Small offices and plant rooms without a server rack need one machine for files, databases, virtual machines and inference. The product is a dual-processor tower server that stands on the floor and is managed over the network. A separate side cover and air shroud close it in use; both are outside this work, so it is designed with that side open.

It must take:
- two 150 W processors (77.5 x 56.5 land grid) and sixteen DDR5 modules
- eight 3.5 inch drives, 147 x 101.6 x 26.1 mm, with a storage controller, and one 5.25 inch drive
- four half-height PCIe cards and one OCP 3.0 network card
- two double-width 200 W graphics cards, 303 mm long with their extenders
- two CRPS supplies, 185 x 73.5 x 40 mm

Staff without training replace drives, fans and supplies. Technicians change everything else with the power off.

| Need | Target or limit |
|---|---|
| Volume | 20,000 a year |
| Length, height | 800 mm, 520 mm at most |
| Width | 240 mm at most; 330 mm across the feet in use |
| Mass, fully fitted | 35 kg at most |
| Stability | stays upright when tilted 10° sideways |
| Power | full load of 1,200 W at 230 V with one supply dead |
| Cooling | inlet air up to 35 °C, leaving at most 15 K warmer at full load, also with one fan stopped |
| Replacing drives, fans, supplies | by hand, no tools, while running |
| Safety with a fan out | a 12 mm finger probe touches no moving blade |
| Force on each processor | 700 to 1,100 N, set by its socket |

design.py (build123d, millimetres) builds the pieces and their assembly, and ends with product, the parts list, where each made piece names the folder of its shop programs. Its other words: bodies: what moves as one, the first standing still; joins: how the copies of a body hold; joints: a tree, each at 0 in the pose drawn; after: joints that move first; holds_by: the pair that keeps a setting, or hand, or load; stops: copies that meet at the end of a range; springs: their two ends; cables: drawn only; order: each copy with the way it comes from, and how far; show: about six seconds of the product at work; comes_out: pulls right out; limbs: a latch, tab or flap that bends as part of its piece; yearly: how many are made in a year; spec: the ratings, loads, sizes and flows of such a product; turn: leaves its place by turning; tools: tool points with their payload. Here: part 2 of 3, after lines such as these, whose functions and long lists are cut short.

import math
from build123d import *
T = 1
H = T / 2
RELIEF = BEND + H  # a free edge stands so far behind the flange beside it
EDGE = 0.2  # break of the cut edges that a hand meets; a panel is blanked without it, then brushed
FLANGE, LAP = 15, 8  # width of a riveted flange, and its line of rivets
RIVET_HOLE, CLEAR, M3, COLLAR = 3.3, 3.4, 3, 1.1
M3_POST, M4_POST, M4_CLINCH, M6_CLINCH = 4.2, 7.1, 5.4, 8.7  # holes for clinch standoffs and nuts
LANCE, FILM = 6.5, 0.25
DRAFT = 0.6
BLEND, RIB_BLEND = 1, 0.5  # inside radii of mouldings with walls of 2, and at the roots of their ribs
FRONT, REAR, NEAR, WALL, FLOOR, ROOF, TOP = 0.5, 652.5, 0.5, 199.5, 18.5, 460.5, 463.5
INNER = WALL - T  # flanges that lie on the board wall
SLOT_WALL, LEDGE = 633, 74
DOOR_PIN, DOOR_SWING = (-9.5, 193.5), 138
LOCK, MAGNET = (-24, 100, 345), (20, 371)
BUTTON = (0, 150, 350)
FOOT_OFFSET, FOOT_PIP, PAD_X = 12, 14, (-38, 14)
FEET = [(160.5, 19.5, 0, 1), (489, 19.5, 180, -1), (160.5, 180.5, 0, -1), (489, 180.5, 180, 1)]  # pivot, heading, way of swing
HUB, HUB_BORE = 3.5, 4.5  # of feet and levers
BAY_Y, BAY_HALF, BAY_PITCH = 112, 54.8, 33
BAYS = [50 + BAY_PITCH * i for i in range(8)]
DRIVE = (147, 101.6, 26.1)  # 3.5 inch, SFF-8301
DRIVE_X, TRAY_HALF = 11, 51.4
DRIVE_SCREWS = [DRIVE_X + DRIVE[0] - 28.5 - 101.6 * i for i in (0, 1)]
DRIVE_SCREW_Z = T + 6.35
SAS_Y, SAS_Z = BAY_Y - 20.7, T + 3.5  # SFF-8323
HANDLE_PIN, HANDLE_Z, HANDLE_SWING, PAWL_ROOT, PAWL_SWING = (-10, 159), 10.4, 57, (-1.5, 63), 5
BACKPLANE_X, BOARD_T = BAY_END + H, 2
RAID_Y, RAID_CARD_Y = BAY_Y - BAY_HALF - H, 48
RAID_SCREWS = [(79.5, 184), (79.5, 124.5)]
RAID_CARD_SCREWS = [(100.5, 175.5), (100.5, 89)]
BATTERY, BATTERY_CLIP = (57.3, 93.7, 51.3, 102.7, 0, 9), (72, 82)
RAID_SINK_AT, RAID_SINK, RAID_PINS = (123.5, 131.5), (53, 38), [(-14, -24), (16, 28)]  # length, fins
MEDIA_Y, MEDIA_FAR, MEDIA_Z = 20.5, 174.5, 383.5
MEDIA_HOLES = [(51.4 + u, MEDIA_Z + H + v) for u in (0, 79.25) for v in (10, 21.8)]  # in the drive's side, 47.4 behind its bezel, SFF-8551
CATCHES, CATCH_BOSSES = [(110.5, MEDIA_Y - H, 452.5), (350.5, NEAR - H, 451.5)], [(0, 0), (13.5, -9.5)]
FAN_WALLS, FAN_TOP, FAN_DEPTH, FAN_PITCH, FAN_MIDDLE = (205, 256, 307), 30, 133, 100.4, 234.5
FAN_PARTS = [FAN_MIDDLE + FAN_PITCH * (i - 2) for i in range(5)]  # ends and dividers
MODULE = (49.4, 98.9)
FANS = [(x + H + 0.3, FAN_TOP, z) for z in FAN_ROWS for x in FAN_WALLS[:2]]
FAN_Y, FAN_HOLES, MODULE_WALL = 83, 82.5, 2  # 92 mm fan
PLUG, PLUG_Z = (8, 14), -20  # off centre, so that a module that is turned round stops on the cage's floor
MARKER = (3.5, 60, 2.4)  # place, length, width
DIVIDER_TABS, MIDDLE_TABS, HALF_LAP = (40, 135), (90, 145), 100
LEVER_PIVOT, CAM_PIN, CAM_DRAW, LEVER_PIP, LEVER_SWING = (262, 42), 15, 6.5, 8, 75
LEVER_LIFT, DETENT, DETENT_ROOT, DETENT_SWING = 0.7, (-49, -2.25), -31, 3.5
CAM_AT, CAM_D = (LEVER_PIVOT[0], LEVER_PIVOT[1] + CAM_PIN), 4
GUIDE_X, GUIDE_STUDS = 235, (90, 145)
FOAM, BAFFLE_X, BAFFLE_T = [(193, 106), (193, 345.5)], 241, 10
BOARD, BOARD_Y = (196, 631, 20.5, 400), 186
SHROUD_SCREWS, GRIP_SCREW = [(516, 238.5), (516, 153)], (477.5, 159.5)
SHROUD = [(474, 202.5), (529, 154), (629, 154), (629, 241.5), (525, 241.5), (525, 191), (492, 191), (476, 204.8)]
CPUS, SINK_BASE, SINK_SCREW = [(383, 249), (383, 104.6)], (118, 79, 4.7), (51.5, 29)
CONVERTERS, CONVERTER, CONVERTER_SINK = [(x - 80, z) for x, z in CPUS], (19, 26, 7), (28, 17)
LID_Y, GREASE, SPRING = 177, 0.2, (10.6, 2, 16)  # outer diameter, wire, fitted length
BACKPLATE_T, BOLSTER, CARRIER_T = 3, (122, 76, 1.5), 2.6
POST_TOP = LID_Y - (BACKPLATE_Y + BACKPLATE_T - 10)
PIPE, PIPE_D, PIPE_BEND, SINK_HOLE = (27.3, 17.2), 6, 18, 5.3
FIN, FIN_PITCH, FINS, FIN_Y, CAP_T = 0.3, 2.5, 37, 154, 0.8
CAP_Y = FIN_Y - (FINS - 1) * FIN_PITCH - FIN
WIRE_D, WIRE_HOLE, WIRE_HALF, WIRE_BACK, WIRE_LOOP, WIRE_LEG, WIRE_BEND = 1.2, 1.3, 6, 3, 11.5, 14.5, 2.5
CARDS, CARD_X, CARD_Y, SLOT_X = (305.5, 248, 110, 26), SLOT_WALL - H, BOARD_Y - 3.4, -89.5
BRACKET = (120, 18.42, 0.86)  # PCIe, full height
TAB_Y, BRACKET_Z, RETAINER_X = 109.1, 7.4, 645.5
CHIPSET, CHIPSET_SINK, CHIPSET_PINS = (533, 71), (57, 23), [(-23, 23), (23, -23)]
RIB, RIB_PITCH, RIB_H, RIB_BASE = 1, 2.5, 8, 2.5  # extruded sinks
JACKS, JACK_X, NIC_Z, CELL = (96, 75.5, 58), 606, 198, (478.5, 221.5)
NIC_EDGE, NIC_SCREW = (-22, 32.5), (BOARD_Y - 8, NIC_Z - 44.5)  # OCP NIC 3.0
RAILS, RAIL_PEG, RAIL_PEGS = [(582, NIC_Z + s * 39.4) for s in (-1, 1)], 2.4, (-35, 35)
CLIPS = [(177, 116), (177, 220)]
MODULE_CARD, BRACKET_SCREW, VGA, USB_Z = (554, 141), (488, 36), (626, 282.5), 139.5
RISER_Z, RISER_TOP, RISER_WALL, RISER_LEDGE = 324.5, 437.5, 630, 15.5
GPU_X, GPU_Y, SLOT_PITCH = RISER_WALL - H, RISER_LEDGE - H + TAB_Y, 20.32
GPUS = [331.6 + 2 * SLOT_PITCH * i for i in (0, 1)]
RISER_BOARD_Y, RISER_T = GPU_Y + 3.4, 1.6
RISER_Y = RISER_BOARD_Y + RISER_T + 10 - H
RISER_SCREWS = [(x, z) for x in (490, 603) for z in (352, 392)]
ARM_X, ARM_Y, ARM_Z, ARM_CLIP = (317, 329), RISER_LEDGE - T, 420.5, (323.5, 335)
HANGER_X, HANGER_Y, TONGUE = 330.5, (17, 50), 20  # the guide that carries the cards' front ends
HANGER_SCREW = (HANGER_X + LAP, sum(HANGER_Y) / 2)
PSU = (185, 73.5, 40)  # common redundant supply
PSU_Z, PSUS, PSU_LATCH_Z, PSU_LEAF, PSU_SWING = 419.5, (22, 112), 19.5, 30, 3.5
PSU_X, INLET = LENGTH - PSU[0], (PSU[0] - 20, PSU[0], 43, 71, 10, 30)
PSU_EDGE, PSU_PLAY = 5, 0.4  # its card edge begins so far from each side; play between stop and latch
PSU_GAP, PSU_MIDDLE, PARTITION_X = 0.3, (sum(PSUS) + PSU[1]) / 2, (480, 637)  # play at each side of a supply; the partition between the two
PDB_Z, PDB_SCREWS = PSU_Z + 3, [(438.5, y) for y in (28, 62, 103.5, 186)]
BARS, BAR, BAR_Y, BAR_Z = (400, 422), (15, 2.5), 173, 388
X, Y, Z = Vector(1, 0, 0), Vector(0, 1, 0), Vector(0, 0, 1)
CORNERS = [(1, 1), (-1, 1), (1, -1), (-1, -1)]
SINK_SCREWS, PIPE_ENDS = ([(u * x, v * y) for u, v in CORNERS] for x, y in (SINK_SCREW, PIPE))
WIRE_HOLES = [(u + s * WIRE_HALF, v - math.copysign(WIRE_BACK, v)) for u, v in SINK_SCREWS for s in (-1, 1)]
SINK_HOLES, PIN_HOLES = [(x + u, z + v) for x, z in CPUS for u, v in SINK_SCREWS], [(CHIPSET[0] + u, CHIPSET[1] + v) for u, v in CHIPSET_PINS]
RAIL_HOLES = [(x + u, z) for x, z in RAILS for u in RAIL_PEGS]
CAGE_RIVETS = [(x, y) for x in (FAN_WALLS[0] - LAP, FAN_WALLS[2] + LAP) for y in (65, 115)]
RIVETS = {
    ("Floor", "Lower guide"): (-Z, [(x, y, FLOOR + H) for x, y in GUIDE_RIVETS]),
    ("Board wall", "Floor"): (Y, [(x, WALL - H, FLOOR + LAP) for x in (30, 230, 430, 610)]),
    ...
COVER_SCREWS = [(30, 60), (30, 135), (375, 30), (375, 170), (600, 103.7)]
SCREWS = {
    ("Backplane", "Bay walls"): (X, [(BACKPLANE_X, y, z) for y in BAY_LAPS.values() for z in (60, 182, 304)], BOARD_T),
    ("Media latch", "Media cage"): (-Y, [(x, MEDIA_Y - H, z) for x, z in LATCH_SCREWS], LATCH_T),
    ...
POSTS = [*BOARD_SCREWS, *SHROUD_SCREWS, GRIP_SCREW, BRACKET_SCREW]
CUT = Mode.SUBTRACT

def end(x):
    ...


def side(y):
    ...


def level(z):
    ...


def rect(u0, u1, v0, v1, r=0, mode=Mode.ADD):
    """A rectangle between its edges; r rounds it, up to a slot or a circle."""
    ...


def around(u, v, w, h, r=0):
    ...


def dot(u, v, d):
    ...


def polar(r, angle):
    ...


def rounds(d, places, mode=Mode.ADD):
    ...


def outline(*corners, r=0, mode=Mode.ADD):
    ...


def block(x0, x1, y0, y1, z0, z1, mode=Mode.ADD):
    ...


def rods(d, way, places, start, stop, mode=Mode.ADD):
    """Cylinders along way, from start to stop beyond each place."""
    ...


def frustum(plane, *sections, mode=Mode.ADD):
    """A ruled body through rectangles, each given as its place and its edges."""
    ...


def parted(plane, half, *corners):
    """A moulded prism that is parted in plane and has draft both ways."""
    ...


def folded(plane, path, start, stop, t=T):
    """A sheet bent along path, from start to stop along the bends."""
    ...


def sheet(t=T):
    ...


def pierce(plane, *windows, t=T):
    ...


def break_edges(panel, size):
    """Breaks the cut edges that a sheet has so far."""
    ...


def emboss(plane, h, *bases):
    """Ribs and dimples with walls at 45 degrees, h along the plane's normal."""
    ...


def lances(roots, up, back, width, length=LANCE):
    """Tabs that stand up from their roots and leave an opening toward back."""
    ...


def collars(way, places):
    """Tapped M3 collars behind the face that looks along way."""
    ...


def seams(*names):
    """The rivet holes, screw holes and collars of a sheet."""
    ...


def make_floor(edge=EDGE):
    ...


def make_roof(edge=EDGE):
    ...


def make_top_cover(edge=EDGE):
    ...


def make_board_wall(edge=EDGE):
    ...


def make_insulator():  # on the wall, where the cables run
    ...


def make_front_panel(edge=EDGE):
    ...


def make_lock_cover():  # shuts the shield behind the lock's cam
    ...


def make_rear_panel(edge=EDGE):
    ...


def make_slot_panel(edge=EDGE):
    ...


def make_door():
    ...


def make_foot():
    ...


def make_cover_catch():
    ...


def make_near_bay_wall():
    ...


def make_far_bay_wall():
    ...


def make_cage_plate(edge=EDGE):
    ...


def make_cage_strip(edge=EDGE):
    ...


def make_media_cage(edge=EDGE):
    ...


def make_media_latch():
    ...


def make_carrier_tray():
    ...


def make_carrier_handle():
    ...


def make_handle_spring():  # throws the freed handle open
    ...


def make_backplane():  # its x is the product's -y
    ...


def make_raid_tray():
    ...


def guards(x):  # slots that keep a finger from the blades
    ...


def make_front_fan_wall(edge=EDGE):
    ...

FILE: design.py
def make_middle_fan_wall():
    with BuildPart() as wall:
        with BuildSketch(end(FAN_WALLS[1])):
            rect(FAN_TOP + 12, FAN_TOP + FAN_DEPTH, FAN_PARTS[0] + H, FAN_PARTS[4] - H, 1)
            for y in MIDDLE_TABS:
                rect(y - 5, y + 5, FAN_PARTS[0] - H, FAN_PARTS[4] + H)
            for z in FAN_PARTS[1:4]:
                rect(FAN_TOP, HALF_LAP, z - 0.65, z + 0.65, mode=CUT)
        sheet()
        guards(FAN_WALLS[1])
    return wall.part


def latch_windows():
    for x, y, _ in FANS[:2]:
        rect(*around(x + MODULE[0] / 2, y + 11, 17, 8.6, 0.5), CUT)

def make_fan_divider():
    with BuildPart() as divider:
        with BuildSketch():
            rect(FAN_WALLS[0] + H, FAN_WALLS[2] - H, FAN_TOP + 2, FAN_TOP + FAN_DEPTH - 3, 1)
            for y in DIVIDER_TABS:
                rect(FAN_WALLS[0] - 2, FAN_WALLS[2] + 2, y - 5, y + 5, 1)
            rect(FAN_WALLS[1] - 0.65, FAN_WALLS[1] + 0.65, HALF_LAP, 200, mode=CUT)
            latch_windows()
        sheet()
    return divider.part


def make_cage_end():
    with BuildPart() as plate:
        with BuildSketch():
            rect(FAN_WALLS[0] - H, FAN_WALLS[2] + H, FAN_TOP, FAN_TOP + FAN_DEPTH - 3, 1)
            rect(FAN_WALLS[0] - FLANGE, FAN_WALLS[2] + FLANGE, 55, 125, 2)
            latch_windows()
            rounds(RIVET_HOLE, CAGE_RIVETS, CUT)
            rounds(3.5, [Vector(LEVER_PIVOT) + DETENT], CUT)
            rounds(M3_POST, [LEVER_PIVOT, *[(GUIDE_X, y) for y in GUIDE_STUDS]], CUT)
            SlotArc(Edge.make_circle(LEVER_PIP, Plane((*LEVER_PIVOT, 0)), 45, 45 + LEVER_SWING), 3.2, mode=CUT)
            for y in MIDDLE_TABS:
                rect(*around(FAN_WALLS[1], y, 1.3, 10.3), CUT)
        sheet()
    return plate.part


def cage_guide(base, top, length, name):  # it also shuts the gap at the cage's end
    way = math.copysign(1, top - base)
    with BuildPart() as guide:
        folded(side, [(GUIDE_X - 15 - FLANGE, base), (GUIDE_X - 15, base), (GUIDE_X - 15, top), (GUIDE_X + 15, top), (GUIDE_X + 15, base), (GUIDE_X + 15 + FLANGE, base)], 72, 72 + length)
        with BuildSketch(end(GUIDE_X - 15)):  # a ramp leads the cage past the cam pin
            foot, neck, crest = base + 2.5 * way, top - 2.5 * way, top + H * way
            outline((76, foot), (44.5, foot), (44.5, crest - 4 * way), (53, crest), (70, crest), (70, neck), (76, neck))
        sheet()
        with BuildSketch(level(top)):
            rect(GUIDE_X - 2.3, GUIDE_X + 2.3, 70, GUIDE_STUDS[1] + M3_POST / 2, 2.1)
            outline((GUIDE_X - 7, 71), (GUIDE_X + 7, 71), (GUIDE_X, 85))
        extrude(amount=T, both=True, mode=CUT)
        seams(name)
    return guide.part


def make_lower_guide():
    return cage_guide(FLOOR + T, FAN_PARTS[0] - T - 0.1, 108, "Lower guide")


def make_upper_guide():
    return cage_guide(ROOF - T, FAN_PARTS[4] + T + 0.6, 112, "Upper guide")


def make_upper_lever():
    def spiral(r, mode):  # rises by the cam's draw
        with BuildLine() as line:
            rim = ThreePointArc(*[polar(r + CAM_DRAW * i / 2, 80 - 24 * i) for i in range(3)])
            Polyline(rim @ 1, (0, 0), rim @ 0)
        make_face(line.edges(), mode=mode)

    hook, (x, y) = CAM_PIN + CAM_D / 2 + 0.2, DETENT
    with BuildPart() as lever:
        with BuildSketch(level(LEVER_LIFT)):  # the hook draws the cage home and ends in a dwell
            rounds(2 * (hook + 6), [(0, 0)])
            outline((0, 0), polar(40, 80), polar(40, 135), polar(40, 190), mode=Mode.INTERSECT)
            spiral(hook + 6, Mode.ADD)
            spiral(hook, CUT)
            SlotArc(Edge.make_circle(CAM_PIN, Plane.XY, 60, 90), CAM_D + 0.4, mode=CUT)
            rounds(23, [(0, 0)])
            outline((-91.5, -14), (9, -14), (9, 0), (DETENT_ROOT, 0), (DETENT_ROOT, -6.4), (-91.5, -8))
            rect(x - 3.2, DETENT_ROOT + 3, y - 2.75, y + 2.75, 1)  # the detent's tongue
        extrude(amount=HUB - LEVER_LIFT)
        rods(21, Z, [(0, 0, 0)], 0, LEVER_LIFT)
        rods(HUB_BORE, Z, [(0, 0, 0)], 0, HUB, CUT)
        frustum(level, (LEVER_LIFT, *dot(x, y, 5)), (-1, *dot(x, y, 1)))  # clicks into the cage's end
        frustum(level, (LEVER_LIFT, -92, 11, -15, -12.2), (6, -91.9, 10.9, -14.9, -12.3))  # rim
        block(-92, -42.5, -15, -12.2, -1, LEVER_LIFT)
        frustum(level, (0, -92, -64, -15, -12.4), (-6.8, -91.9, -64.1, -14.9, -12.5))  # paddle
        rods(3, Z, [polar(LEVER_PIP, 45)], -0.9, 0)  # runs in the arc that stops the lever
    return lever.part


def make_lower_lever():
    return mirror(make_upper_lever(), Plane.XY)


MODULE_NOTCHES = [[(y, *dot(MODULE[0] / 2, 2.5 - MODULE[1] / 2, d)) for y, d in ((0, 25), (20, 24.4))],  # for a finger, and for the latch
                  [(y, MODULE[0] / 2 - u, MODULE[0] / 2 + u, z, 52) for y, u, z in ((0, 8.5, 44), (26.5, 8.2, 44.7))]]
PLUG_WINDOW = around(MODULE[0] / 2, PLUG_Z, PLUG[0] + 1, PLUG[1] + 1)
MARKER_POCKET = [(y, *dot(MARKER[0], 0, d)) for y, d in ((0.6, 2.3), (1.3, 2.1))]  # takes the vestige of the marker's gate


def make_fan_housing():
    long, half, middle, w = MODULE[0], MODULE[1] / 2, MODULE[0] / 2, MODULE_WALL
    lean = long * math.tan(math.radians(DRAFT))
    with BuildPart() as hollow:
        frustum(end, (w, w + lean, FAN_DEPTH - w - lean, w + lean - half, half - w - lean), (long, w, FAN_DEPTH - w, w - half, half - w))
        fillet(hollow.edges() - hollow.faces().sort_by(Axis.X)[-1].edges(), BLEND)
    with BuildPart() as housing:
        frustum(end, (0, 0, FAN_DEPTH - lean, lean - half, half - lean), (long, 0, FAN_DEPTH, -half, half))
        add(hollow, mode=CUT)
        rods(88, X, [(0, FAN_Y, 0)], 0, w, CUT)
        rods(4.38, X, [(w, FAN_Y + u * FAN_HOLES / 2, v * FAN_HOLES / 2) for u, v in CORNERS], 0, 5)  # pegs for the fan
        frustum(end, (w, 27, 36, 43, 45.5), (36, 27.35, 35.65, 43.35, 45.15))  # holds the latch's foot
        for notch in MODULE_NOTCHES:
            frustum(side, *notch, mode=CUT)
        with BuildSketch(side(0)):
            outline((17.5, -4), (17.5, 4), (29, 4), (29, 8), (37, 0), (29, -8), (29, -4))  # the way of the air
            rounds(8, [(17.5, 0)])
            rect(*around(MARKER[0], 0, MARKER[2] + 0.1, MARKER[1] + 0.1, 2))
        extrude(amount=-0.6, mode=CUT)
        frustum(side, *MARKER_POCKET, mode=CUT)
        frustum(side, (FAN_DEPTH - 3, *PLUG_WINDOW), (FAN_DEPTH, *PLUG_WINDOW), mode=CUT)
    return housing.part


def make_fan_latch():
    with BuildPart() as latch:
        parted(end(0), 12.5, (-5, 48.9), (7, 48.9), (7, 51.2), (8, 51.2), (14, 48.9), (26.4, 48.9), (26.4, 47.1), (36.9, 47.1), (36.9, 45.6), (36.4, 44.9), (35.9, 44.9), (35.9, 45.4),
               (24.6, 45.4), (23.6, 46.9), (-1.4, 46.9), (-1.4, 37.5), (-3.4, 37.5), (-3.4, 43), (-5, 43))
        with BuildSketch(side(-1.2)):
            rect(-14, 14, 36, 52)
            rect(-8, 8, 36, 52, mode=CUT)
        extrude(amount=-40, mode=CUT)
        for top, edge in ((0, 37.6), (-3.4, 43.1)):  # curved grip
            with BuildSketch(side(top)):
                rect(-14, 14, 30, edge + 5)
                rounds(48, [(0, edge + 24)], CUT)
            extrude(amount=6, mode=CUT)
    return latch.part


def make_fan_marker():
    with BuildPart() as marker:
        with BuildSketch(side(0.6)):
            rect(*around(0, 0, MARKER[2], MARKER[1], 2))
        extrude(amount=1.4)
    return marker.part


def make_foam_pad():
    with BuildPart() as pad:
        with BuildSketch(side(0)):
            rect(0, 10, 0, 20.5, 0.5)
        extrude(amount=3)
    return pad.part


def baffle(*corners):
    with BuildPart() as foam:
        with BuildSketch(end(BAFFLE_X)):
            outline(*corners, r=1)
        extrude(amount=BAFFLE_T)
    return foam.part


def make_cage_baffle():  # keeps the air from running back under the cage, but for a bleed over each converter
    top, foot, low, high = FAN_TOP + FAN_DEPTH + T + 0.3, BOARD_Y + 0.5, FAN_PARTS[0] - 0.3, FAN_PARTS[4] + 0.3
    bleeds = [(foot - u, z + v) for _, z in CONVERTERS[::-1] for u, v in ((0, -12), (12, -12), (12, 12), (0, 12))]
    return baffle((top, low), (foot, low), *bleeds, (foot, BOARD[3] + 1), (WALL - H, BOARD[3] + 1), (WALL - H, high), (top, high))


def make_wall_baffle():  # the same behind the board
    y = BOARD_Y + BOARD_T - 0.5
    return baffle((y, FLOOR + FLANGE), (WALL - H, FLOOR + FLANGE), (WALL - H, BOARD[3]), (y, BOARD[3]))


# ---- System board; pieces on it lie in its plane, with z up from its face
def make_system_board():
    with BuildPart() as board:
        with BuildSketch():
            rect(*BOARD, 2)
            rounds(3.2, [*POSTS, *PIN_HOLES, *[(VGA[0], VGA[1] + v) for v in (-12.5, 12.5)]], CUT)
            rounds(4.3, [(x, BAR_Z) for x in BARS], CUT)
            rounds(7.5, SINK_HOLES, CUT)
            rounds(RAIL_PEG, RAIL_HOLES, CUT)
        extrude(amount=BOARD_T)
    return board.part


def socket_plate(t, margin):
    with BuildPart() as plate:
        with BuildSketch():
            RectangleRounded(SINK_BASE[0] + 2 * margin, SINK_BASE[1] + 2 * margin, 5)
            RectangleRounded(30 - 2 * margin, 20 - 2 * margin, 3, mode=CUT)
            rounds(M4_POST + margin / 5, SINK_SCREWS, CUT)
        extrude(amount=-t)
    return plate.part


def make_backplate():
    return socket_plate(BACKPLATE_T, 0)


def make_backplate_film():  # keeps the steel off the vias
    return socket_plate(FILM, 1)


def make_bolster():  # frames the socket; the tilt wires land on it
    with BuildPart() as plate:
        with BuildSketch():
            RectangleRounded(*BOLSTER[:2], 4)
            RectangleRounded(83, 63, 1, mode=CUT)
            RectangleRounded(104, 43, 1, mode=CUT)
            rounds(M4_POST + 0.3, SINK_SCREWS, CUT)
        extrude(amount=BOLSTER[2])
    return plate.part

def make_processor_carrier():  # clips the processor to its sink, and hangs clear of the socket
    high = SINK_BASE[2] + 0.1
    with BuildPart() as carrier:
        with BuildSketch():
            RectangleRounded(SINK_BASE[0], 42, 3)
            RectangleRounded(82, 62, 2)
            RectangleRounded(70.4, 50.4, 0.5, mode=CUT)
            for x0, x1 in ((36.6, 38.2), (43.4, 45.2), (46.6, 48.2)):  # slits that leave two springy bars at each end
                for s in (-1, 1):
                    rect(s * x0, s * x1, -18, 18, 0.5, CUT)
        extrude(amount=-CARRIER_T)
        for s in (-1, 1):
            with BuildSketch(Plane.XZ):  # barb under the processor's lid
                outline((s * 35.2, -CARRIER_T), (s * 34.5, -2.1), (s * 34.5, -1.9), (s * 35.2, -1.9))
            extrude(amount=5, both=True)
            frustum(level, (0, s * 45.2, s * 46.6, -5, 5), (high, s * 45.1, s * 46.4, -4.9, 4.9))  # hook over the sink's base
            frustum(level, (high, s * 44.4, s * 46.4, -4.9, 4.9), (high + 0.4, s * 44.45, s * 46.35, -4.85, 4.85), (high + 2, s * 45.4, s * 46.3, -4.8, 4.8))
    return carrier.part


def sink_blank(t):
    with BuildPart() as blank:
        with BuildSketch(level(SINK_BASE[2])):
            RectangleRounded(*SINK_BASE[:2], 3)
            for s in (-1, 1):
                rect(s * 45, s * 70, -20, 20, 3, CUT)
        extrude(amount=-t)
    return blank.part

def make_sink_base():
    pipe = make_heat_pipe()
    with BuildPart() as base:
        add(sink_blank(SINK_BASE[2]))
        with Locations(*[(0, s * PIPE[1]) for s in (-1, 1)]):  # the pipes are bedded to their middle
            add(pipe, mode=CUT)
        rods(SINK_HOLE, Z, SINK_SCREWS, 0, SINK_BASE[2], CUT)
        rods(WIRE_HOLE, Z, WIRE_HOLES, 0, SINK_BASE[2], CUT)
    return base.part


def make_fin_stack():
    width, tall = SINK_BASE[1], (FINS - 1) * FIN_PITCH + FIN
    with BuildPart() as stack:
        block(-width / 2, width / 2, -width / 2, width / 2, 0, tall)
        with Locations(*[(0, 0, FIN_PITCH * (i + 0.5) + FIN / 2) for i in range(FINS - 1)]):
            Box(width, width - 2 * FIN, FIN_PITCH - FIN, mode=CUT)
        rods(PIPE_D + 2 * FIN, Z, PIPE_ENDS, 0, tall)  # collars
        rods(PIPE_D, Z, PIPE_ENDS, 0, tall, CUT)
    return stack.part


def make_sink_cap():
    with BuildPart() as cap:
        with BuildSketch():
            RectangleRounded(SINK_BASE[1], SINK_BASE[1], 2)
            RectangleRounded(16.5, 37, 0.5, mode=CUT)
            rounds(7.5, PIPE_ENDS, CUT)
        extrude(amount=CAP_T)
    return cap.part


def make_sink_label():
    with BuildPart() as label:
        with BuildSketch():
            RectangleRounded(16, 36.5, 0.5)
        extrude(amount=FILM)
    return label.part


def make_tilt_wire():  # its legs stop just over the bolster and keep the sink from tilting; fixed
    a, b = WIRE_HALF, WIRE_LOOP
    with BuildPart() as wire:
        with BuildLine():
            FilletPolyline((a, 0, -WIRE_LEG), (a, 0, 0), (a, b, 0), (-a, b, 0), (-a, 0, 0), (-a, 0, -WIRE_LEG), radius=WIRE_BEND)
        with BuildSketch(level(-WIRE_LEG)):
            rounds(WIRE_D, [(a, 0)])
        sweep()
    return wire.part


def make_sink_spring():
    with BuildPart() as spring:
        rods(SPRING[0], Z, [(0, 0, 0)], 0, SPRING[2])
        rods(SPRING[0] - 2 * SPRING[1], Z, [(0, 0, 0)], 0, SPRING[2], CUT)
    return spring.part


def sink_section(ribs):
    """Corners of an extruded sink's section."""
    half = ((ribs - 1) * RIB_PITCH + RIB) / 2
    comb = [(half - RIB_PITCH * i - u, RIB_BASE + v) for i in range(ribs) for u, v in ((0, 0), (0, RIB_H), (RIB, RIB_H), (RIB, 0))]
    return [(-half, 0), (half, 0), *comb[1:-1]]


def ribbed_sink(length, ribs, pins=(), pockets=(), notches=()):
    with BuildPart() as sink:
        with BuildSketch(end(0)):
            outline(*sink_section(ribs))
        extrude(amount=length / 2, both=True)
        for z, cuts in ((RIB_BASE, pockets), (0, notches)):
            for edges in cuts:
                with BuildSketch(level(z)):
                    rect(*edges)
                extrude(amount=RIB_BASE + RIB_H, mode=CUT)
        if pins:
            rods(3.2, Z, pins, 0, RIB_BASE, CUT)
    return sink.part


CHIPSET_POCKETS = [(s * 17.5, s * 32, -s * 16.25, -s * 31, 3) for s in (-1, 1)]
RAID_POCKETS = [around(u, v, 10, 10, 3) for u, v in RAID_PINS]
RAID_NOTCHES = [(-34, -12, 27.5, 55, 3), (-34, -15.5, -55, -37.5, 3)]


def make_chipset_sink():
    return ribbed_sink(*CHIPSET_SINK, CHIPSET_PINS, CHIPSET_POCKETS)


def make_converter_sink():
    return ribbed_sink(*CONVERTER_SINK)


def make_raid_sink():
    return ribbed_sink(*RAID_SINK, RAID_PINS, RAID_POCKETS, RAID_NOTCHES)


def humped(plan, *roof):
    """A body with drafted walls on a plan, under a roof that is given as x and height."""
    with BuildPart(mode=Mode.PRIVATE) as body:
        with BuildSketch():
            outline(*plan)
        extrude(amount=max(z for _, z in roof), taper=3)
        with BuildSketch(side(0)):
            outline((roof[0][0], 0), *roof, (roof[-1][0], 0))
        extrude(amount=-BOARD[3], mode=Mode.INTERSECT)
    return body.part


def make_mezzanine_shroud():
    with BuildPart() as hollow:
        add(humped([(470, 209), (530, 156.2), (635, 156.2), (635, 239.3), (460, 239.3)], (450, 16), (549.6, 16), (572.6, 32), (600.3, 32), (627.8, 16), (640, 16)))
        fillet(hollow.edges() - hollow.faces().sort_by(Axis.Z)[0].edges(), BLEND)
    with BuildPart() as shroud:
        with BuildSketch():
            outline(*SHROUD)
        extrude(amount=18, taper=3)
        add(humped([*SHROUD[1:4], (SHROUD[1][0], SHROUD[3][1])], (549, 18), (572, 34), (601, 34), (629, 17.5)))
        add(hollow, mode=CUT)
        with BuildSketch():  # feet
            outline((507, 174.5), (507, 147), (532, 147), (532, 155), (529, 155))
            outline((508, 234), (523, 234), (523, 241), (536, 241), (536, 244), (508, 244))
            rounds(CLEAR, SHROUD_SCREWS, CUT)
        extrude(amount=2)
        fillet([edge for edge in shroud.edges().filter_by_position(Axis.Z, 1.9, 2.1) if edge.is_interior], BLEND)
    return shroud.part


def make_mezzanine_rail():  # its groove takes the card's edge
    with BuildPart() as rail:
        block(-44, 44, -1.3, 2.9, 0, 9)
        with BuildSketch(side(1.2)):
            outline(*[(s * x, 4.8 + u * z) for s, u in ((1, 1), (-1, -1)) for x, z in ((44, 2.6), (37, 0.95), (-37, 0.95), (-44, 2.6))])
        extrude(amount=-2, mode=CUT)
        for x in RAIL_PEGS:
            frustum(level, *[(z, *dot(x, 0, RAIL_PEG + more)) for z, more in ((0, 0.08), (-BOARD_T, 0.08), (-BOARD_T - 0.8, -0.6))])
    return rail.part


def make_board_grip():
    with BuildPart() as grip:
        with BuildSketch():
            outline((458, 138), (473, 138), (473, 153), (487, 153), (487, 175), (458, 175), r=3)
            rect(465, 491, 172, 188, 3)
        extrude(amount=2)
        frustum(level, (2, 467, 489, 183, 185.5), (12, 467.3, 488.7, 183.3, 185.2))
        for place in ((467.5, 159), (466, 145)):
            frustum(level, (2, *dot(*place, 7)), (5, *dot(*place, 6.8)))
            rods(3.5, Z, [place], 2, 5, CUT)
        rods(CLEAR, Z, [GRIP_SCREW], 0, 2, CUT)
    return grip.part


def make_board_bracket():  # about its screw
    with BuildPart() as bracket:
        folded(end, [(5, H), (-13, H), (-13, 9)], -3, 6)
        with BuildSketch(level(H)):
            outline((-9, -10.5), (6, -10.5), (6, 5), (-3, 5), (-3, -5), (-9, -5))
        sheet()
        pierce(level(H), dot(0, 0, CLEAR), dot(-1, -6.5, 3))
    return bracket.part


def make_card_retainer():
    with BuildPart() as retainer:
        parted(Plane.XY, 6, (-8.5, -BRACKET[2]), (-8.5, -7), (4.5, -7), (4.5, 0), (3.1, 0), (3.1, -5.2), (-6.5, -5.2), (-6.5, -BRACKET[2]))
        with BuildSketch():  # legs, whose sloping barbs let a finger pry it off
            for s in (-1, 1):
                outline((0.8 * s, -6), (2 * s, -6), (2 * s, T + 0.1), (2.5 * s, T + 0.6), (2.5 * s, T + 0.8), (1.9 * s, 3.5), (0.8 * s, 3.5))
        extrude(amount=3, both=True)
        with BuildSketch(side(0)):
            for s in (-1, 1):
                outline((-9, 4.6 * s), (-8, 5.6 * s), (-8, 6.5 * s), (-9, 6.5 * s))
        extrude(amount=8, mode=CUT)
    return retainer.part


# ---- Graphics riser
def make_riser_tray(edge=EDGE):
    with BuildPart() as tray:
        folded(end, [(9, RISER_Z), (RISER_Y, RISER_Z), (RISER_Y, 413)], 316, 628)
        block(620, REAR - T, RISER_Y - H, RISER_Y + H, RISER_Z + 3.5, 411)  # shuts the recess
        block(316, 428, RISER_Y - H, RISER_Y + H, 400, RISER_TOP - RELIEF)
        folded(end, [(RISER_Y, 420), (RISER_Y, RISER_TOP), (INNER, RISER_TOP), (INNER, RISER_TOP - FLANGE)], 332, 390)
        pierce(side(RISER_Y), (452, 483.5, 331, 397, 3))
        break_edges(tray, edge)
        pierce(side(RISER_Y), *[dot(x, z, M3_POST) for x, z in RISER_SCREWS])
        pierce(level(RISER_Z), (ARM_X[0] + 1.8, ARM_X[1] - 1.8, ARM_Y - 0.65, ARM_Y + 0.65))
        seams("Riser tray")
    return tray.part


def make_riser_bracket():
    with BuildPart() as bracket:
        folded(level, [(REAR - T, RISER_LEDGE + FLANGE), (REAR - T, RISER_LEDGE), (RISER_WALL, RISER_LEDGE), (RISER_WALL, RISER_Y - T), (RISER_WALL - FLANGE, RISER_Y - T)], 328.5, 409)
        folded(side, [(REAR - 2 * T, 326.5), (RISER_WALL, 326.5), (RISER_WALL, 411), (REAR - 2 * T, 411)], RISER_LEDGE + 3, RISER_Y - 4)  # shuts the recess
        pierce(end(RISER_WALL), *[around(72, z + BRACKET_Z + SLOT_PITCH / 2, 89, 32, 2) for z in GPUS])
        seams("Riser bracket")
    return bracket.part


def make_card_guide():  # hangs the cards' front ends and the tray from the roof
    x, (y0, y1) = HANGER_X, HANGER_Y
    with BuildPart() as guide:
        folded(side, [(x + FLANGE, RISER_Z + T), (x, RISER_Z + T), (x, ROOF - T), (x + FLANGE, ROOF - T)], y0, y1)
        with BuildSketch(end(x)):
            for z in GPUS:
                outline((y0, z - 2), (y0 + 4, z - 0.95), (y0 + TONGUE, z - 0.95), (y0 + TONGUE, z + 0.95), (y0 + 4, z + 0.95), (y0, z + 2))
        extrude(amount=T, both=True, mode=CUT)
        collars(Z, [(*HANGER_SCREW, ROOF - H)])
        seams("Card guide")
    return guide.part


def make_holder_arm():
    x0, x1 = ARM_X
    with BuildPart() as arm:
        folded(end, [(ARM_Y, RISER_Z + H), (ARM_Y, ARM_Z), (RISER_Y - T, ARM_Z), (RISER_Y - T, ARM_Z + FLANGE)], x0, x1)
        with BuildSketch(side(ARM_Y)):
            outline((x0, RISER_Z + H), (x1 + 3, RISER_Z + H), (x1 + 3, 358), (x1, 365), (x0, 365))
            rect(x0 + 2, x1 - 2, RISER_Z - 2.5, 330, 1)
        sheet()
        pierce(side(ARM_Y), around(*ARM_CLIP, 4.2, 6.4))
        emboss(side(ARM_Y), 0.6, dot(324.5, 352, 4.5), dot(324.5, 345, 4.5), (320, 326, 368, 412, 2))
        seams("Holder arm")
    return arm.part


def make_riser_board():
    with BuildPart() as board:
        with BuildSketch():
            rect(456, 610, 326, 399, 2)
            rounds(3.2, RISER_SCREWS, CUT)
        extrude(amount=RISER_T)
    return board.part


# ---- Supplies
def make_supply_cage():
    y, z = PSUS[0] - PSU_GAP - H, PSU_Z - H
    with BuildPart() as cage:
        folded(end, [(y - FLANGE, ROOF - T), (y, ROOF - T), (y, z), (INNER, z), (INNER, z - FLANGE)], 431, 637)
        folded(side, [(639.5, z - 7), (639.5, z), (630, z)], y + 3, INNER - 3)  # leads the supplies in
        emboss(side(y), 0.8, *[dot(x, v, 5) for x, v in ((448, 426), (547.5, 426), (586.5, 438.5), (602, 438.5))])
        pierce(level(z), *[dot(*place, M3_POST) for place in PDB_SCREWS])
        lances([(x, PSUS[1] + PSU[1] + PSU_GAP + H, z) for x in (495, 555, 615)], Z, -Y, 30)
        seams("Supply cage")
    return cage.part


def make_supply_partition():  # parts the cage into two CRPS bays of 74.1 x 40.5
    near, far, z, top = PSUS[0] + PSU[1] + PSU_GAP + H, PSUS[1] - PSU_GAP - H, PSU_Z + H, ROOF - T
    with BuildPart() as partition:
        folded(end, [(near, top), (near, z), (far, z), (far, top)], *PARTITION_X)
        seams("Supply partition")
    return partition.part


def make_supply_latch():
    x, root = PSU[0], PSU[0] - PSU_LEAF
    with BuildPart() as latch:
        parted(level(PSU_LATCH_Z), 7, (root, 0.2), (x - 8, 0.2), (x - 2.2, -1.3), (x - T - PSU_PLAY, -1.3), (x - T - PSU_PLAY, 0.2), (x + 16.5, 0.2), (x + 16.5, 3.2),
               (root + 2.5, 3.2), (root + 2.5, 12), (root, 12))
        for i in range(3):  # grip
            block(x + 9 + 2.5 * i, x + 10.2 + 2.5 * i, -0.3, 1, PSU_LATCH_Z - 3, PSU_LATCH_Z + 3)
    return latch.part


def make_distribution_board():
    with BuildPart() as board:
        with BuildSketch():
            outline((412, 23), (465, 23), (465, 194), (389, 194), (389, 146), (433, 146), (433, 131), (412, 131), r=2)
            rounds(3.2, PDB_SCREWS, CUT)
            rounds(4.3, [(x, BAR_Y) for x in BARS], CUT)
        extrude(amount=BOARD_T)
    return board.part


def make_bus_bar():
    w, t = BAR
    with BuildPart() as bar:
        folded(end, [(BOARD_Y - t / 2, BAR_Z - 8), (BOARD_Y - t / 2, PDB_Z - t / 2), (BAR_Y - 8, PDB_Z - t / 2)], -w / 2, w / 2, t)
        pierce(side(BOARD_Y - t / 2), around(0, BAR_Z, 4.5, 4.5, 3), t=t)
        pierce(level(PDB_Z - t / 2), dot(0, BAR_Y, M4_CLINCH), t=t)
    return bar.part


# ---- Bought parts
def blocks(*solid, hollow=()):
    with BuildPart() as part:
        for edges in solid:
            block(*edges)
        for edges in hollow:
            block(*edges, CUT)
    return part.part


def turned(*profile):
    with BuildPart() as part:
        with BuildSketch(Plane.XZ):
            outline(*profile)
        revolve(axis=Axis.Z)
    return part.part


def ring(bore, d, z0, z1):
    return turned((bore / 2, z0), (d / 2, z0), (d / 2, z1), (bore / 2, z1))


def screw(d, length, head, high, recess="cross"):
    with BuildPart() as part:
        add(turned((0, -length), (d / 2 - 0.35, -length), (d / 2, 0.35 - length), (d / 2, 0), (head / 2, 0), (head / 2, 0.4 * high), (0.3 * head, high), (0, high)))
        with BuildSketch(level(high)):
            if recess == "cross":
                Rectangle(0.5 * head, 0.7)
                Rectangle(0.7, 0.5 * head)
            else:
                RegularPolygon(d / 3, 6, major_radius=False)
        extrude(amount=-0.6 * high, mode=CUT)
    return part.part


def dog_point_screw(length):
    return turned((0, 0), (CAM_D / 2, 0), (CAM_D / 2, 3.2), (3, 4), (3, length), (1.7, length), (1.7, length - 3), (0, length - 3))


def make_rivet():
    return turned((0, 0.4), (1, 0.4), (1, 1.3), (3.35, 0.45), (3.35, 0), (1.6, 0), (1.6, -2 * T), (2.3, -2 * T), (2.3, -3.6), (1.5, -5.2), (0, -5.2))


def make_nut():
    with BuildPart() as nut:
        with BuildSketch():
            RegularPolygon(3.5, 6, major_radius=False)
            Circle(2, mode=CUT)
        extrude(amount=3.2)
    return nut.part


def clinch_nut(d, shank, body, high):
    return turned((d / 2, -0.9), (shank / 2, -0.9), (shank / 2, 0), (body / 2, 0), (body / 2, high), (d / 2, high))


def make_shoulder_screw():
    top, stop = (SINK_BASE[2] - POST_TOP + room for room in (SPRING[2], 1))  # its step keeps a knock from lifting the sink
    with BuildPart() as part:
        add(turned((0, -7), (2, -7), (2, 0), (2.5, 0), (2.5, stop), (3.2, stop), (3.2, top), (5.3, top), (5.3, top + 3), (0, top + 3)))
        with BuildSketch(level(top + 3)):
            RegularPolygon(2.8, 6)
        extrude(amount=-2.5, mode=CUT)
    return part.part


def make_lock_barrel():
    with BuildPart() as barrel:
        add(ring(11.1, 16, -25, 0))
        Box(16, 13.5, 50, mode=Mode.INTERSECT)
        add(ring(11.1, 19, 0, 2))
    return barrel.part


def make_lock_plug():
    with BuildPart() as plug:
        rods(11, Z, [(0, 0, 0)], 2, -25.2)
        block(-1.15, 1.15, -3.4, 3.4, -14, 2, CUT)
        with BuildSketch(level(-25.2)):
            rect(-6.5, 22, -6.5, 6.5, 6)
        extrude(amount=-2)
    return plug.part


def make_lock_nut():
    with BuildPart() as nut:
        with BuildSketch(level(-2)):
            RegularPolygon(9.5, 6, major_radius=False)
            Circle(8, mode=CUT)
        extrude(amount=-2.5)
    return nut.part


def make_button():
    return turned((0, -14), (4.75, -14), (4.75, -T), (3.5, -T), (3.5, 0), (5, 0), (5, 1.8), (3.5, 1.8), (3.5, 3), (2, 3), (2, 8), (0, 8))


def make_optical_drive():
    near, far = MEDIA_Y + 4, MEDIA_FAR - 4
    with BuildPart() as drive:
        block(-0.5, 164.5, near, far, MEDIA_Z + H, MEDIA_Z + H + 41.3)
        for y, way in ((near, Y), (far, -Y)):
            rods(2.5, way, [(x, y, z) for x, z in MEDIA_HOLES], 0, 5, CUT)
    return drive.part


def make_drive():
    x, half = DRIVE_X + DRIVE[0], DRIVE[1] / 2
    with BuildPart() as drive:
        with BuildSketch(end(DRIVE_X)):
            rect(BAY_Y - half, BAY_Y + half, T, T + DRIVE[2], 1)
        extrude(amount=DRIVE[0])
        block(x - 5.5, x, SAS_Y - 23, SAS_Y + 23, T, SAS_Z + 4, CUT)
        for s in (-1, 1):
            rods(3.5, s * Y, [(u, BAY_Y, DRIVE_SCREW_Z) for u in DRIVE_SCREWS], half - 5, half, CUT)
            rods(3.5, Z, [(x - 41.28 - 44.45 * i, BAY_Y + s * 95.25 / 2, T) for i in (0, 1)], 0, 5, CUT)
    return drive.part


def make_raid_battery():
    with BuildPart() as battery:
        block(*BATTERY)
        fillet(battery.edges() - battery.faces().sort_by(Axis.Z)[-1].edges(), 1.2)
        block(82, 94, 98, 103, 0, 9, CUT)
    return battery.part


def make_drive_connector():  # SFF-8482
    x = DRIVE_X + DRIVE[0]
    with BuildPart() as connector:
        frustum(end, (BACKPLANE_X, *around(SAS_Y, SAS_Z, 45.6, 7.6)), (x - 3.5, *around(SAS_Y, SAS_Z, 45.6, 7.6)), (x - 5.5, *around(SAS_Y, SAS_Z, 42, 4)))
    return connector.part


def make_fan():
    with BuildPart() as fan:
        with BuildSketch(end(0)):
            RectangleRounded(92, 92, 5)
            Circle(44.5, mode=CUT)
            rounds(4.3, [(u * FAN_HOLES / 2, v * FAN_HOLES / 2) for u, v in CORNERS], CUT)
        extrude(amount=38)
        rods(42, X, [(0, 0, 0)], 2, 38)
        block(35, 38, -45, 45, -1.5, 1.5)
        block(35, 38, -1.5, 1.5, -45, 45)
        with Locations(*[Pos(17, 0, 0) * Rot(X=360 / 7 * i) * Pos(0, 31, 0) * Rot(Y=40) for i in range(7)]):
            Box(26, 23, 1.5)
    return fan.part


def make_fan_plug():
    u, v = PLUG[0] / 2, PLUG[1] / 2
    with BuildPart() as plug:
        frustum(side, (FAN_DEPTH - 3, -u, u, -v, v), (149, -u, u, -v, v), (150, 1 - u, u - 1, 1 - v, v - 1))
        block(-u - 2, u + 2, FAN_Y + 46.1, FAN_DEPTH - 2.4, -v - 2, v + 2)
    return plug.part


def make_fan_header():
    u, v = PLUG[0] / 2 + 0.1, PLUG[1] / 2 + 0.1
    with BuildPart() as header:
        block(-u - 2.4, u + 2.4, -v - 2.4, v + 2.4, 0, 14)
        frustum(level, (5.5, -u, u, -v, v), (12, -u, u, -v, v), (14, -u - 1.8, u + 1.8, -v - 1.8, v + 1.8), mode=CUT)
    return header.part

def make_heat_pipe():
    x, low, top = PIPE[0], SINK_BASE[2], LID_Y - CAP_Y + 1
    with BuildPart() as pipe:
        with BuildLine(Plane.XZ):
            FilletPolyline((-x, top), (-x, low), (x, low), (x, top), radius=PIPE_BEND)
        with BuildSketch(level(top)):
            rounds(PIPE_D, [(-x, 0)])
        sweep()
    return pipe.part


def make_dimm_slot():
    return blocks((-71, 71, -3.2, 3.2, 0, 6), (-71, -64, -3.2, 3.2, 0, 21), (64, 71, -3.2, 3.2, 0, 21),
                  hollow=[(-66.8, 66.8, -0.65, 0.65, 2, 18), (-66.2, 66.2, -0.65, 0.65, 18, 21)])


def make_dimm():  # DDR5, 133.35 x 31.25
    return blocks((-66.675, 66.675, -0.635, 0.635, 2, 33.25), hollow=[(s * 66, s * 68, -1, 1, 17.9, 21.5) for s in (-1, 1)])


def make_dimm_chips():
    return blocks((-63, 63, -2.2, 2.2, 8, 32.5), *[(x0, x1, -2.8, 2.8, 20, 33.7) for x0, x1 in ((-35.5, -27), (-20, -12), (17.5, 29), (47, 58))],
                  hollow=[(-70, 70, -0.635, 0.635, 0, 33.25)])


def make_lane_socket():  # MCIO, 8 lanes
    with BuildPart() as socket:
        add(blocks((-15.5, 15.5, -5.5, 5.5, 0, 8), hollow=[(-13.5, 13.5, -3.8, 3.8, 3, 8)]))
        add(blocks((-12, 12, -2.2, 2.2, 0, 6), hollow=[(-11.3, 11.3, -0.8, 0.8, 2, 6)]))
        rods(7, Z, [(11.5, 8.8, 0)], 0, 6)
        rods(3.5, Z, [(11.5, 8.8, 0)], 1, 6, CUT)
    return socket.part

def make_processor():
    return blocks((-38.75, 38.75, -28.25, 28.25, -4.5, -3), (-35, 35, -25, 25, -3, -GREASE), hollow=[(s * 34.3, s * 35, -8, 8, -3, -1.8) for s in (-1, 1)])


def make_mezzanine_connector():
    v0, v1 = NIC_EDGE
    with BuildPart() as connector:
        block(512, 523, v0 - 2, v1 + 2, 0, 9)
        frustum(end, (516.5, v0 - 0.1, v1 + 0.1, 3.95, 5.65), (522, v0 - 0.1, v1 + 0.1, 3.95, 5.65), (523, v0 - 1.1, v1 + 1.1, 2.95, 6.65), mode=CUT)
    return connector.part


def make_mezzanine_plate():
    with BuildPart() as plate:
        with BuildSketch(end(T)):
            rect(-50, 40, 0.5, 15.5, 1)
            rect(-35, 35, 2.5, 14, mode=CUT)
            rounds(CLEAR, [(NIC_SCREW[1] - NIC_Z, BOARD_Y - NIC_SCREW[0])], CUT)
        extrude(amount=T)
    return plate.part


def make_card_slot():  # PCIe x16
    return blocks((-44.5, 44.5, -3.75, 3.75, 0, 11), hollow=[(-42.3, 42.3, -0.8, 0.8, 3.4, 11)])


def card_edge(length, height):
    """A PCIe card, from its bracket's outer face and the edge of its fingers."""
    return [(-length, -BRACKET[2], -height, -8.3, -0.785, 0.785), (SLOT_X - 42.15, SLOT_X + 42.15, -9, 0, -0.785, 0.785)]


def card_bracket(slots):
    t, z0 = BRACKET[2], BRACKET_Z - BRACKET[1] / 2
    z1, top = z0 + BRACKET[1] + SLOT_PITCH * (slots - 1), -TAB_Y - t
    return [(-t, 0, top, top + BRACKET[0], z0, z1), *[(-t, 10.5, top, -TAB_Y, z0 + SLOT_PITCH * i - 1.5 * (slots - 1), z0 + SLOT_PITCH * i + 17) for i in range(slots)]]


def make_card_bracket():
    return blocks(*card_bracket(1), (-88.5, 0, -42, -38, 15.3, 15.7), *[(x - 0.6, x + 0.6, -67, -38, 0.785, 15.7) for x in (-88, -37)],
                  hollow=[(-105.5, -17.5, -66, -20, 0, 15.3), *[(-2, 1, y, y + 14, 2.5, 12) for y in (-62, -32)]])


def make_graphics_card():
    with BuildPart() as card:
        add(blocks(*card_edge(269.5, 111.15), (-269.5, -BRACKET[2], -111.15, -10, -3.3, 35.5), hollow=[(-118, -69, -112, -105, -1.5, 4.5), (-2, 0, -112, -TAB_Y, -4, 36)]))
        with Locations(*[(-266 + 3.5 * i, -111.15, 23) for i in range(75)]):
            Box(1.2, 1.2, 26, mode=CUT)
    return card.part


def make_graphics_bracket():
    with BuildPart() as bracket:
        add(blocks(*card_bracket(2), hollow=[(-2, 1, y, y + 5, 2, 33) for y in range(-98, -12, 6)]))
        rods(CLEAR, Y, [(6, -TAB_Y, SLOT_PITCH * i) for i in (0, 1)], -2, 1, CUT)
    return bracket.part


def make_graphics_extender():
    return blocks((-303, -269.5, -TAB_Y, 1 - TAB_Y, -3.3, 36.5), (-270.5, -269.5, -TAB_Y, -95, -3.3, 36.5), (-303, -269.5, -TAB_Y, 1 + TONGUE - TAB_Y, -0.785, 0.785),
                  hollow=[(-281.5, -271.5, -111, -100, 9, 15.5), (-288, -280, -111, -100, 9, 10.5)])


def make_supply():
    long, wide, high = PSU
    with BuildPart() as supply:
        with BuildSketch(end(0)):
            rect(0, wide, 0, high, 1.2)
        extrude(amount=long)
        block(long - PSU_LEAF, long, 0, 6, PSU_LATCH_Z - 7.5, PSU_LATCH_Z + 7.5, CUT)  # room for the latch
        block(long - PSU_LEAF + 0.02, long - PSU_LEAF + 2.48, 0, 12, PSU_LATCH_Z - 7, PSU_LATCH_Z + 7, CUT)
        block(*INLET, CUT)
        with Locations(*[(long, 31, z) for z in range(5, high, 5)]):  # its fan's grille
            Box(4, 18, 3.5, mode=CUT)
    return supply.part


def make_supply_handle():
    with BuildPart() as handle:
        with BuildSketch(side(19)):
            rect(PSU[0] - 8, PSU[0] + 32, 1, 34, 7)
            rect(PSU[0] + 6, PSU[0] + 26, 7, 28, 4, CUT)
            rect(0, PSU[0], 0, PSU[2], mode=CUT)
        extrude(amount=-3)
    return handle.part


def make_supply_inlet():  # IEC 60320 C14
    with BuildPart() as inlet:
        block(*INLET)
        with BuildSketch(end(PSU[0])):
            outline((44.9, 11.85), (69.15, 11.85), (69.15, 23.5), (64.5, 28.15), (49.55, 28.15), (44.9, 23.5))
        extrude(amount=-17, mode=CUT)
        for y, z, reach in ((50, 18, 12), (64, 18, 12), (57, 22, 15)):
            block(PSU[0] - 17, PSU[0] - 17 + reach, y - 1, y + 1, z - 2, z + 2)
    return inlet.part


def make_supply_connector():
    slot = PSU_EDGE - 0.2, PSU[1] - PSU_EDGE + 0.2, 8.45, 10.15
    with BuildPart() as connector:
        block(-24, -3, 2, PSU[1] - 2, PDB_Z + BOARD_T - PSU_Z, 14)
        frustum(end, (-12.5, *slot), (-5, *slot), (-3, 3, PSU[1] - 3, 6.8, 11.8), mode=CUT)
    return connector.part


def make_jack():  # RJ45
    x = SLOT_WALL + H - JACK_X
    return blocks((0, x, -7.8, 7.8, 0, 13.5), hollow=[(x - 11, x, -5.95, 5.95, 4.7, 11.5), (x - 11, x, -3.15, 3.15, 3.2, 5), (x - 11, x, -2.03, 2.03, 1.2, 4), (x - 11, x - 2.4, -3.15, 3.15, 1.2, 4)])


def at(point, way):
    return Plane(point, z_dir=way).location


def on(x, z, y=BOARD_Y):
    """A place on a plane that faces the open side."""
    return side(y).location * Pos(x, z)


PIVOTS = [((x, y, FLOOR - H), -Z) for x, y, *_ in FEET] + [((*LEVER_PIVOT, FAN_PARTS[0] - H), -Z), ((*LEVER_PIVOT, FAN_PARTS[4] + H), Z)]

if __name__ == "__main__":
    rivet, pan, button_head = make_rivet(), screw(3, 6, 5.6, 2.4), screw(3, 5, 5.7, 1.65, "hex")
    long_pan, drive_screw, bar_screw, nut = screw(3, 8, 5.6, 2.4), screw(3.5, 5, 6, 1.6), screw(4, 10, 8, 3.1), make_nut()
    post = {n: ring(M3, M3_POST, 0, n) for n in (4, 5, 10, 12, 16, 20)}
    foot, catch, tray, handle, drive, sas = make_foot(), make_cover_catch(), make_carrier_tray(), make_carrier_handle(), make_drive(), make_drive_connector()
    divider, cage_end, housing, latch, marker, fan, plug = make_fan_divider(), make_cage_end(), make_fan_housing(), make_fan_latch(), make_fan_marker(), make_fan(), make_fan_plug()
    header, pipe, fins, wire, spring, shoulder = make_fan_header(), make_heat_pipe(), make_fin_stack(), make_tilt_wire(), make_sink_spring(), make_shoulder_screw()
    dimm_slot, dimm, chips, card_slot, retainer, gpu = make_dimm_slot(), make_dimm(), make_dimm_chips(), make_card_slot(), make_card_retainer(), make_graphics_card()
    pad = turned((0, 0), (4, 0), (4, 1), (3.855, 14.5), (3.3, 15), (0, 15))
    push_pin = turned((0.7, -10), (1.1, -10), (1.95, -7.05), (1.5, -7.05), (1.5, 0), (3.2, 0), (3.2, 5), (0, 5), (0, 4), (2.2, 4), (2.2, 1), (0.7, 1))
    feet = [Pos(x, y) * Rot(Z=heading) for x, y, heading, _ in FEET]
    lock = Plane(LOCK, x_dir=Y, z_dir=-X).location
    cards, gpus, supplies = [Pos(CARD_X, CARD_Y, z) for z in CARDS], [Pos(GPU_X, GPU_Y, z) for z in GPUS], [Pos(PSU_X, y, PSU_Z) for y in PSUS]
    lids = [on(x, z, LID_Y) for x, z in CPUS]
    thumb_screws = [*[on(x, z, RAID_Y - 2) for x, z in RAID_SCREWS], at((SLOT_WALL + H + T, *NIC_SCREW), X)]
    bar_joints = [place for x in BARS for place in (on(x, BAR_Z, BOARD_Y - BAR[1]), Pos(x, BAR_Y, PDB_Z + BOARD_T))]
    raid_sink, chipset_sink = on(*RAID_SINK_AT, RAID_CARD_Y - 4.5), on(*CHIPSET, BOARD_Y - 2.5)
    assembly = Compound(children=[
        Pos() * make_floor(),  # Floor-1
        Pos() * make_roof(),  # Roof-1
        Pos() * make_top_cover(),  # Top cover-1
        Pos() * make_board_wall(),  # Board wall-1
        Pos() * make_insulator(),  # Insulator-1
        Pos() * make_front_panel(),  # Front panel-1
        Pos() * make_lock_cover(),  # Lock cover-1
        Pos() * make_rear_panel(),  # Rear panel-1
        Pos() * make_slot_panel(),  # Slot panel-1
        *[at(Vector(p) + way * T, way) * rivet for way, places in RIVETS.values() for p in places],  # Rivet
        *[at(Vector(p) + way * t, way) * pan for way, places, t in SCREWS.values() if t < 4 for p in places],  # Screw
        *[at(Vector(p) + way * t, way) * long_pan for way, places, t in SCREWS.values() if t == 4 for p in places],  # Long screw
        *[Pos(x, y, ROOF + T + H) * button_head for x, y in COVER_SCREWS],  # Cover screw
        Pos() * make_door(),  # Door-1
        at((-3.1, *MAGNET), X) * turned((0, 0), (3, 0), (3, 3), (0, 3)),  # Door magnet-1
        at((*DOOR_PIN, FLOOR - H), Z) * post[10],  # Lower door pin-1
        at((*DOOR_PIN, TOP + H), -Z) * post[16],  # Upper door pin-1
        lock * make_lock_barrel(),  # Lock barrel-1
        lock * make_lock_plug(),  # Lock plug-1
        lock * make_lock_nut(),  # Lock nut-1
        at(BUTTON, -X) * make_button(),  # Power button-1
        *[place * foot for place in feet],  # Foot
        *[place * Pos(x, 0) * pad for place in feet for x in PAD_X],  # Foot pad
        *[at(*pivot) * Pos(Z=-T) * post[5] for pivot in PIVOTS],  # Pivot post
        *[at(*pivot) * Pos(Z=HUB) * ring(4.3, 9, 0, 0.5) for pivot in PIVOTS],  # Wave washer
        *[at(*pivot) * Pos(Z=HUB + 0.5) * ring(3.2, 7, 0, 0.5) for pivot in PIVOTS],  # Washer
        *[at(*pivot) * Pos(Z=HUB + 1) * button_head for pivot in PIVOTS],  # Pivot screw
        *[Pos(place) * catch for place in CATCHES],  # Cover catch
        *[at(Vector(place) + (u, -2, v), -Y) * button_head for place in CATCHES for u, v in CATCH_BOSSES],  # Catch screw
        Pos(339.5, 0, 444) * blocks((-4.5, 4.5, -3, 0, -7.5, 3.5), (-3.9, 3.9, 0, 16, -2.9, 2.9), (-4.5, 4.5, 1.1, 3, -2, 2), (-1.5, 1.5, -6, 0, -1.5, 1.5)),  # Intrusion switch-1
        Pos() * make_near_bay_wall(),  # Near bay wall-1
        Pos() * make_far_bay_wall(),  # Far bay wall-1
        Pos() * make_cage_plate(),  # Cage plate-1
        Pos() * make_cage_strip(),  # Cage strip-1
        Pos() * make_media_cage(),  # Media cage-1
        Pos() * make_media_latch(),  # Media latch-1
        Pos() * make_optical_drive(),  # Optical drive-1
        *[Pos(Z=z) * tray for z in BAYS],  # Carrier tray
        *[Pos(Z=z) * handle for z in BAYS],  # Carrier handle
        *[Pos(*HANDLE_PIN, z) * make_handle_spring() for z in BAYS],  # Handle spring
        *[Pos(15.3, BAY_Y + s * (TRAY_HALF + H + 1.6), z + 16.5) * Box(4, 3.2, 27) for z in BAYS for s in (-1, 1)],  # Carrier gasket
        *[Pos(*HANDLE_PIN, z) * post[20] for z in BAYS],  # Handle post
        *[Pos(*HANDLE_PIN, z + 20) * button_head for z in BAYS],  # Handle screw
        *[Pos(Z=z) * drive for z in BAYS],  # Drive
        *[at((x, BAY_Y + s * (TRAY_HALF + H), z + DRIVE_SCREW_Z), s * Y) * drive_screw for z in BAYS for s in (-1, 1) for x in DRIVE_SCREWS],  # Drive screw
        Plane((BACKPLANE_X + BOARD_T, 0, 0), x_dir=-Y, z_dir=-X).location * make_backplane(),  # Backplane-1
        *[Pos(Z=z) * sas for z in BAYS],  # Drive connector
        Pos() * make_raid_tray(),  # RAID tray-1
        on(0, 0, RAID_CARD_Y) * (blocks((97, 150, 62, 197, 0, 1.6), (108, 138, 116, 146, 1.6, 4.5)) - [Pos(p) * Cylinder(1.6, 9) for p in (*RAID_CARD_SCREWS, *[Vector(RAID_SINK_AT) + p for p in RAID_PINS])]),  # RAID card-1
        *[on(x, z, RAID_CARD_Y - 1.6) * blocks((-12, 12, -8, 8, 0, 8)) for x, z in ((117, 188), (111, 63))],  # RAID port
        on(0, 0, RAID_Y - 2) * make_raid_battery(),  # RAID battery-1
        raid_sink * make_raid_sink(),  # RAID sink-1
        *[on(x, z, RAID_CARD_Y - 1.6) * screw(2.9, 9.5, 5.5, 2.4) for x, z in RAID_CARD_SCREWS],  # Card screw
        *[place * screw(3, 3, 6, 9) for place in thumb_screws],  # Thumb screw
        *[place * ring(6, 11.5, 0, 8) for place in thumb_screws],  # Thumb screw grip
        *[Pos(x, WALL - H - FILM, z) * blocks((-9.5, 9.5, -14, 0, -10, 10), hollow=[(-7.5, 7.5, -12, -2, -10, 10), (-10, -6, -15, -8, -10, 10)]) for x, z in CLIPS],  # Cable clip
        Pos() * make_lower_guide(),  # Lower guide-1
        Pos() * make_upper_guide(),  # Upper guide-1
        *[at((*CAM_AT, z), way) * clinch_nut(6, M6_CLINCH, 11, 4) for z, way in ((FLOOR + H, Z), (ROOF - H, -Z))],  # Clinch nut
        at((*CAM_AT, FAN_PARTS[0] - H - LEVER_LIFT), -Z) * dog_point_screw(16),  # Lower cam pin-1
        at((*CAM_AT, FAN_PARTS[4] + H + LEVER_LIFT), Z) * dog_point_screw(25),  # Upper cam pin-1
        Pos() * make_front_fan_wall(),  # Front fan wall-1
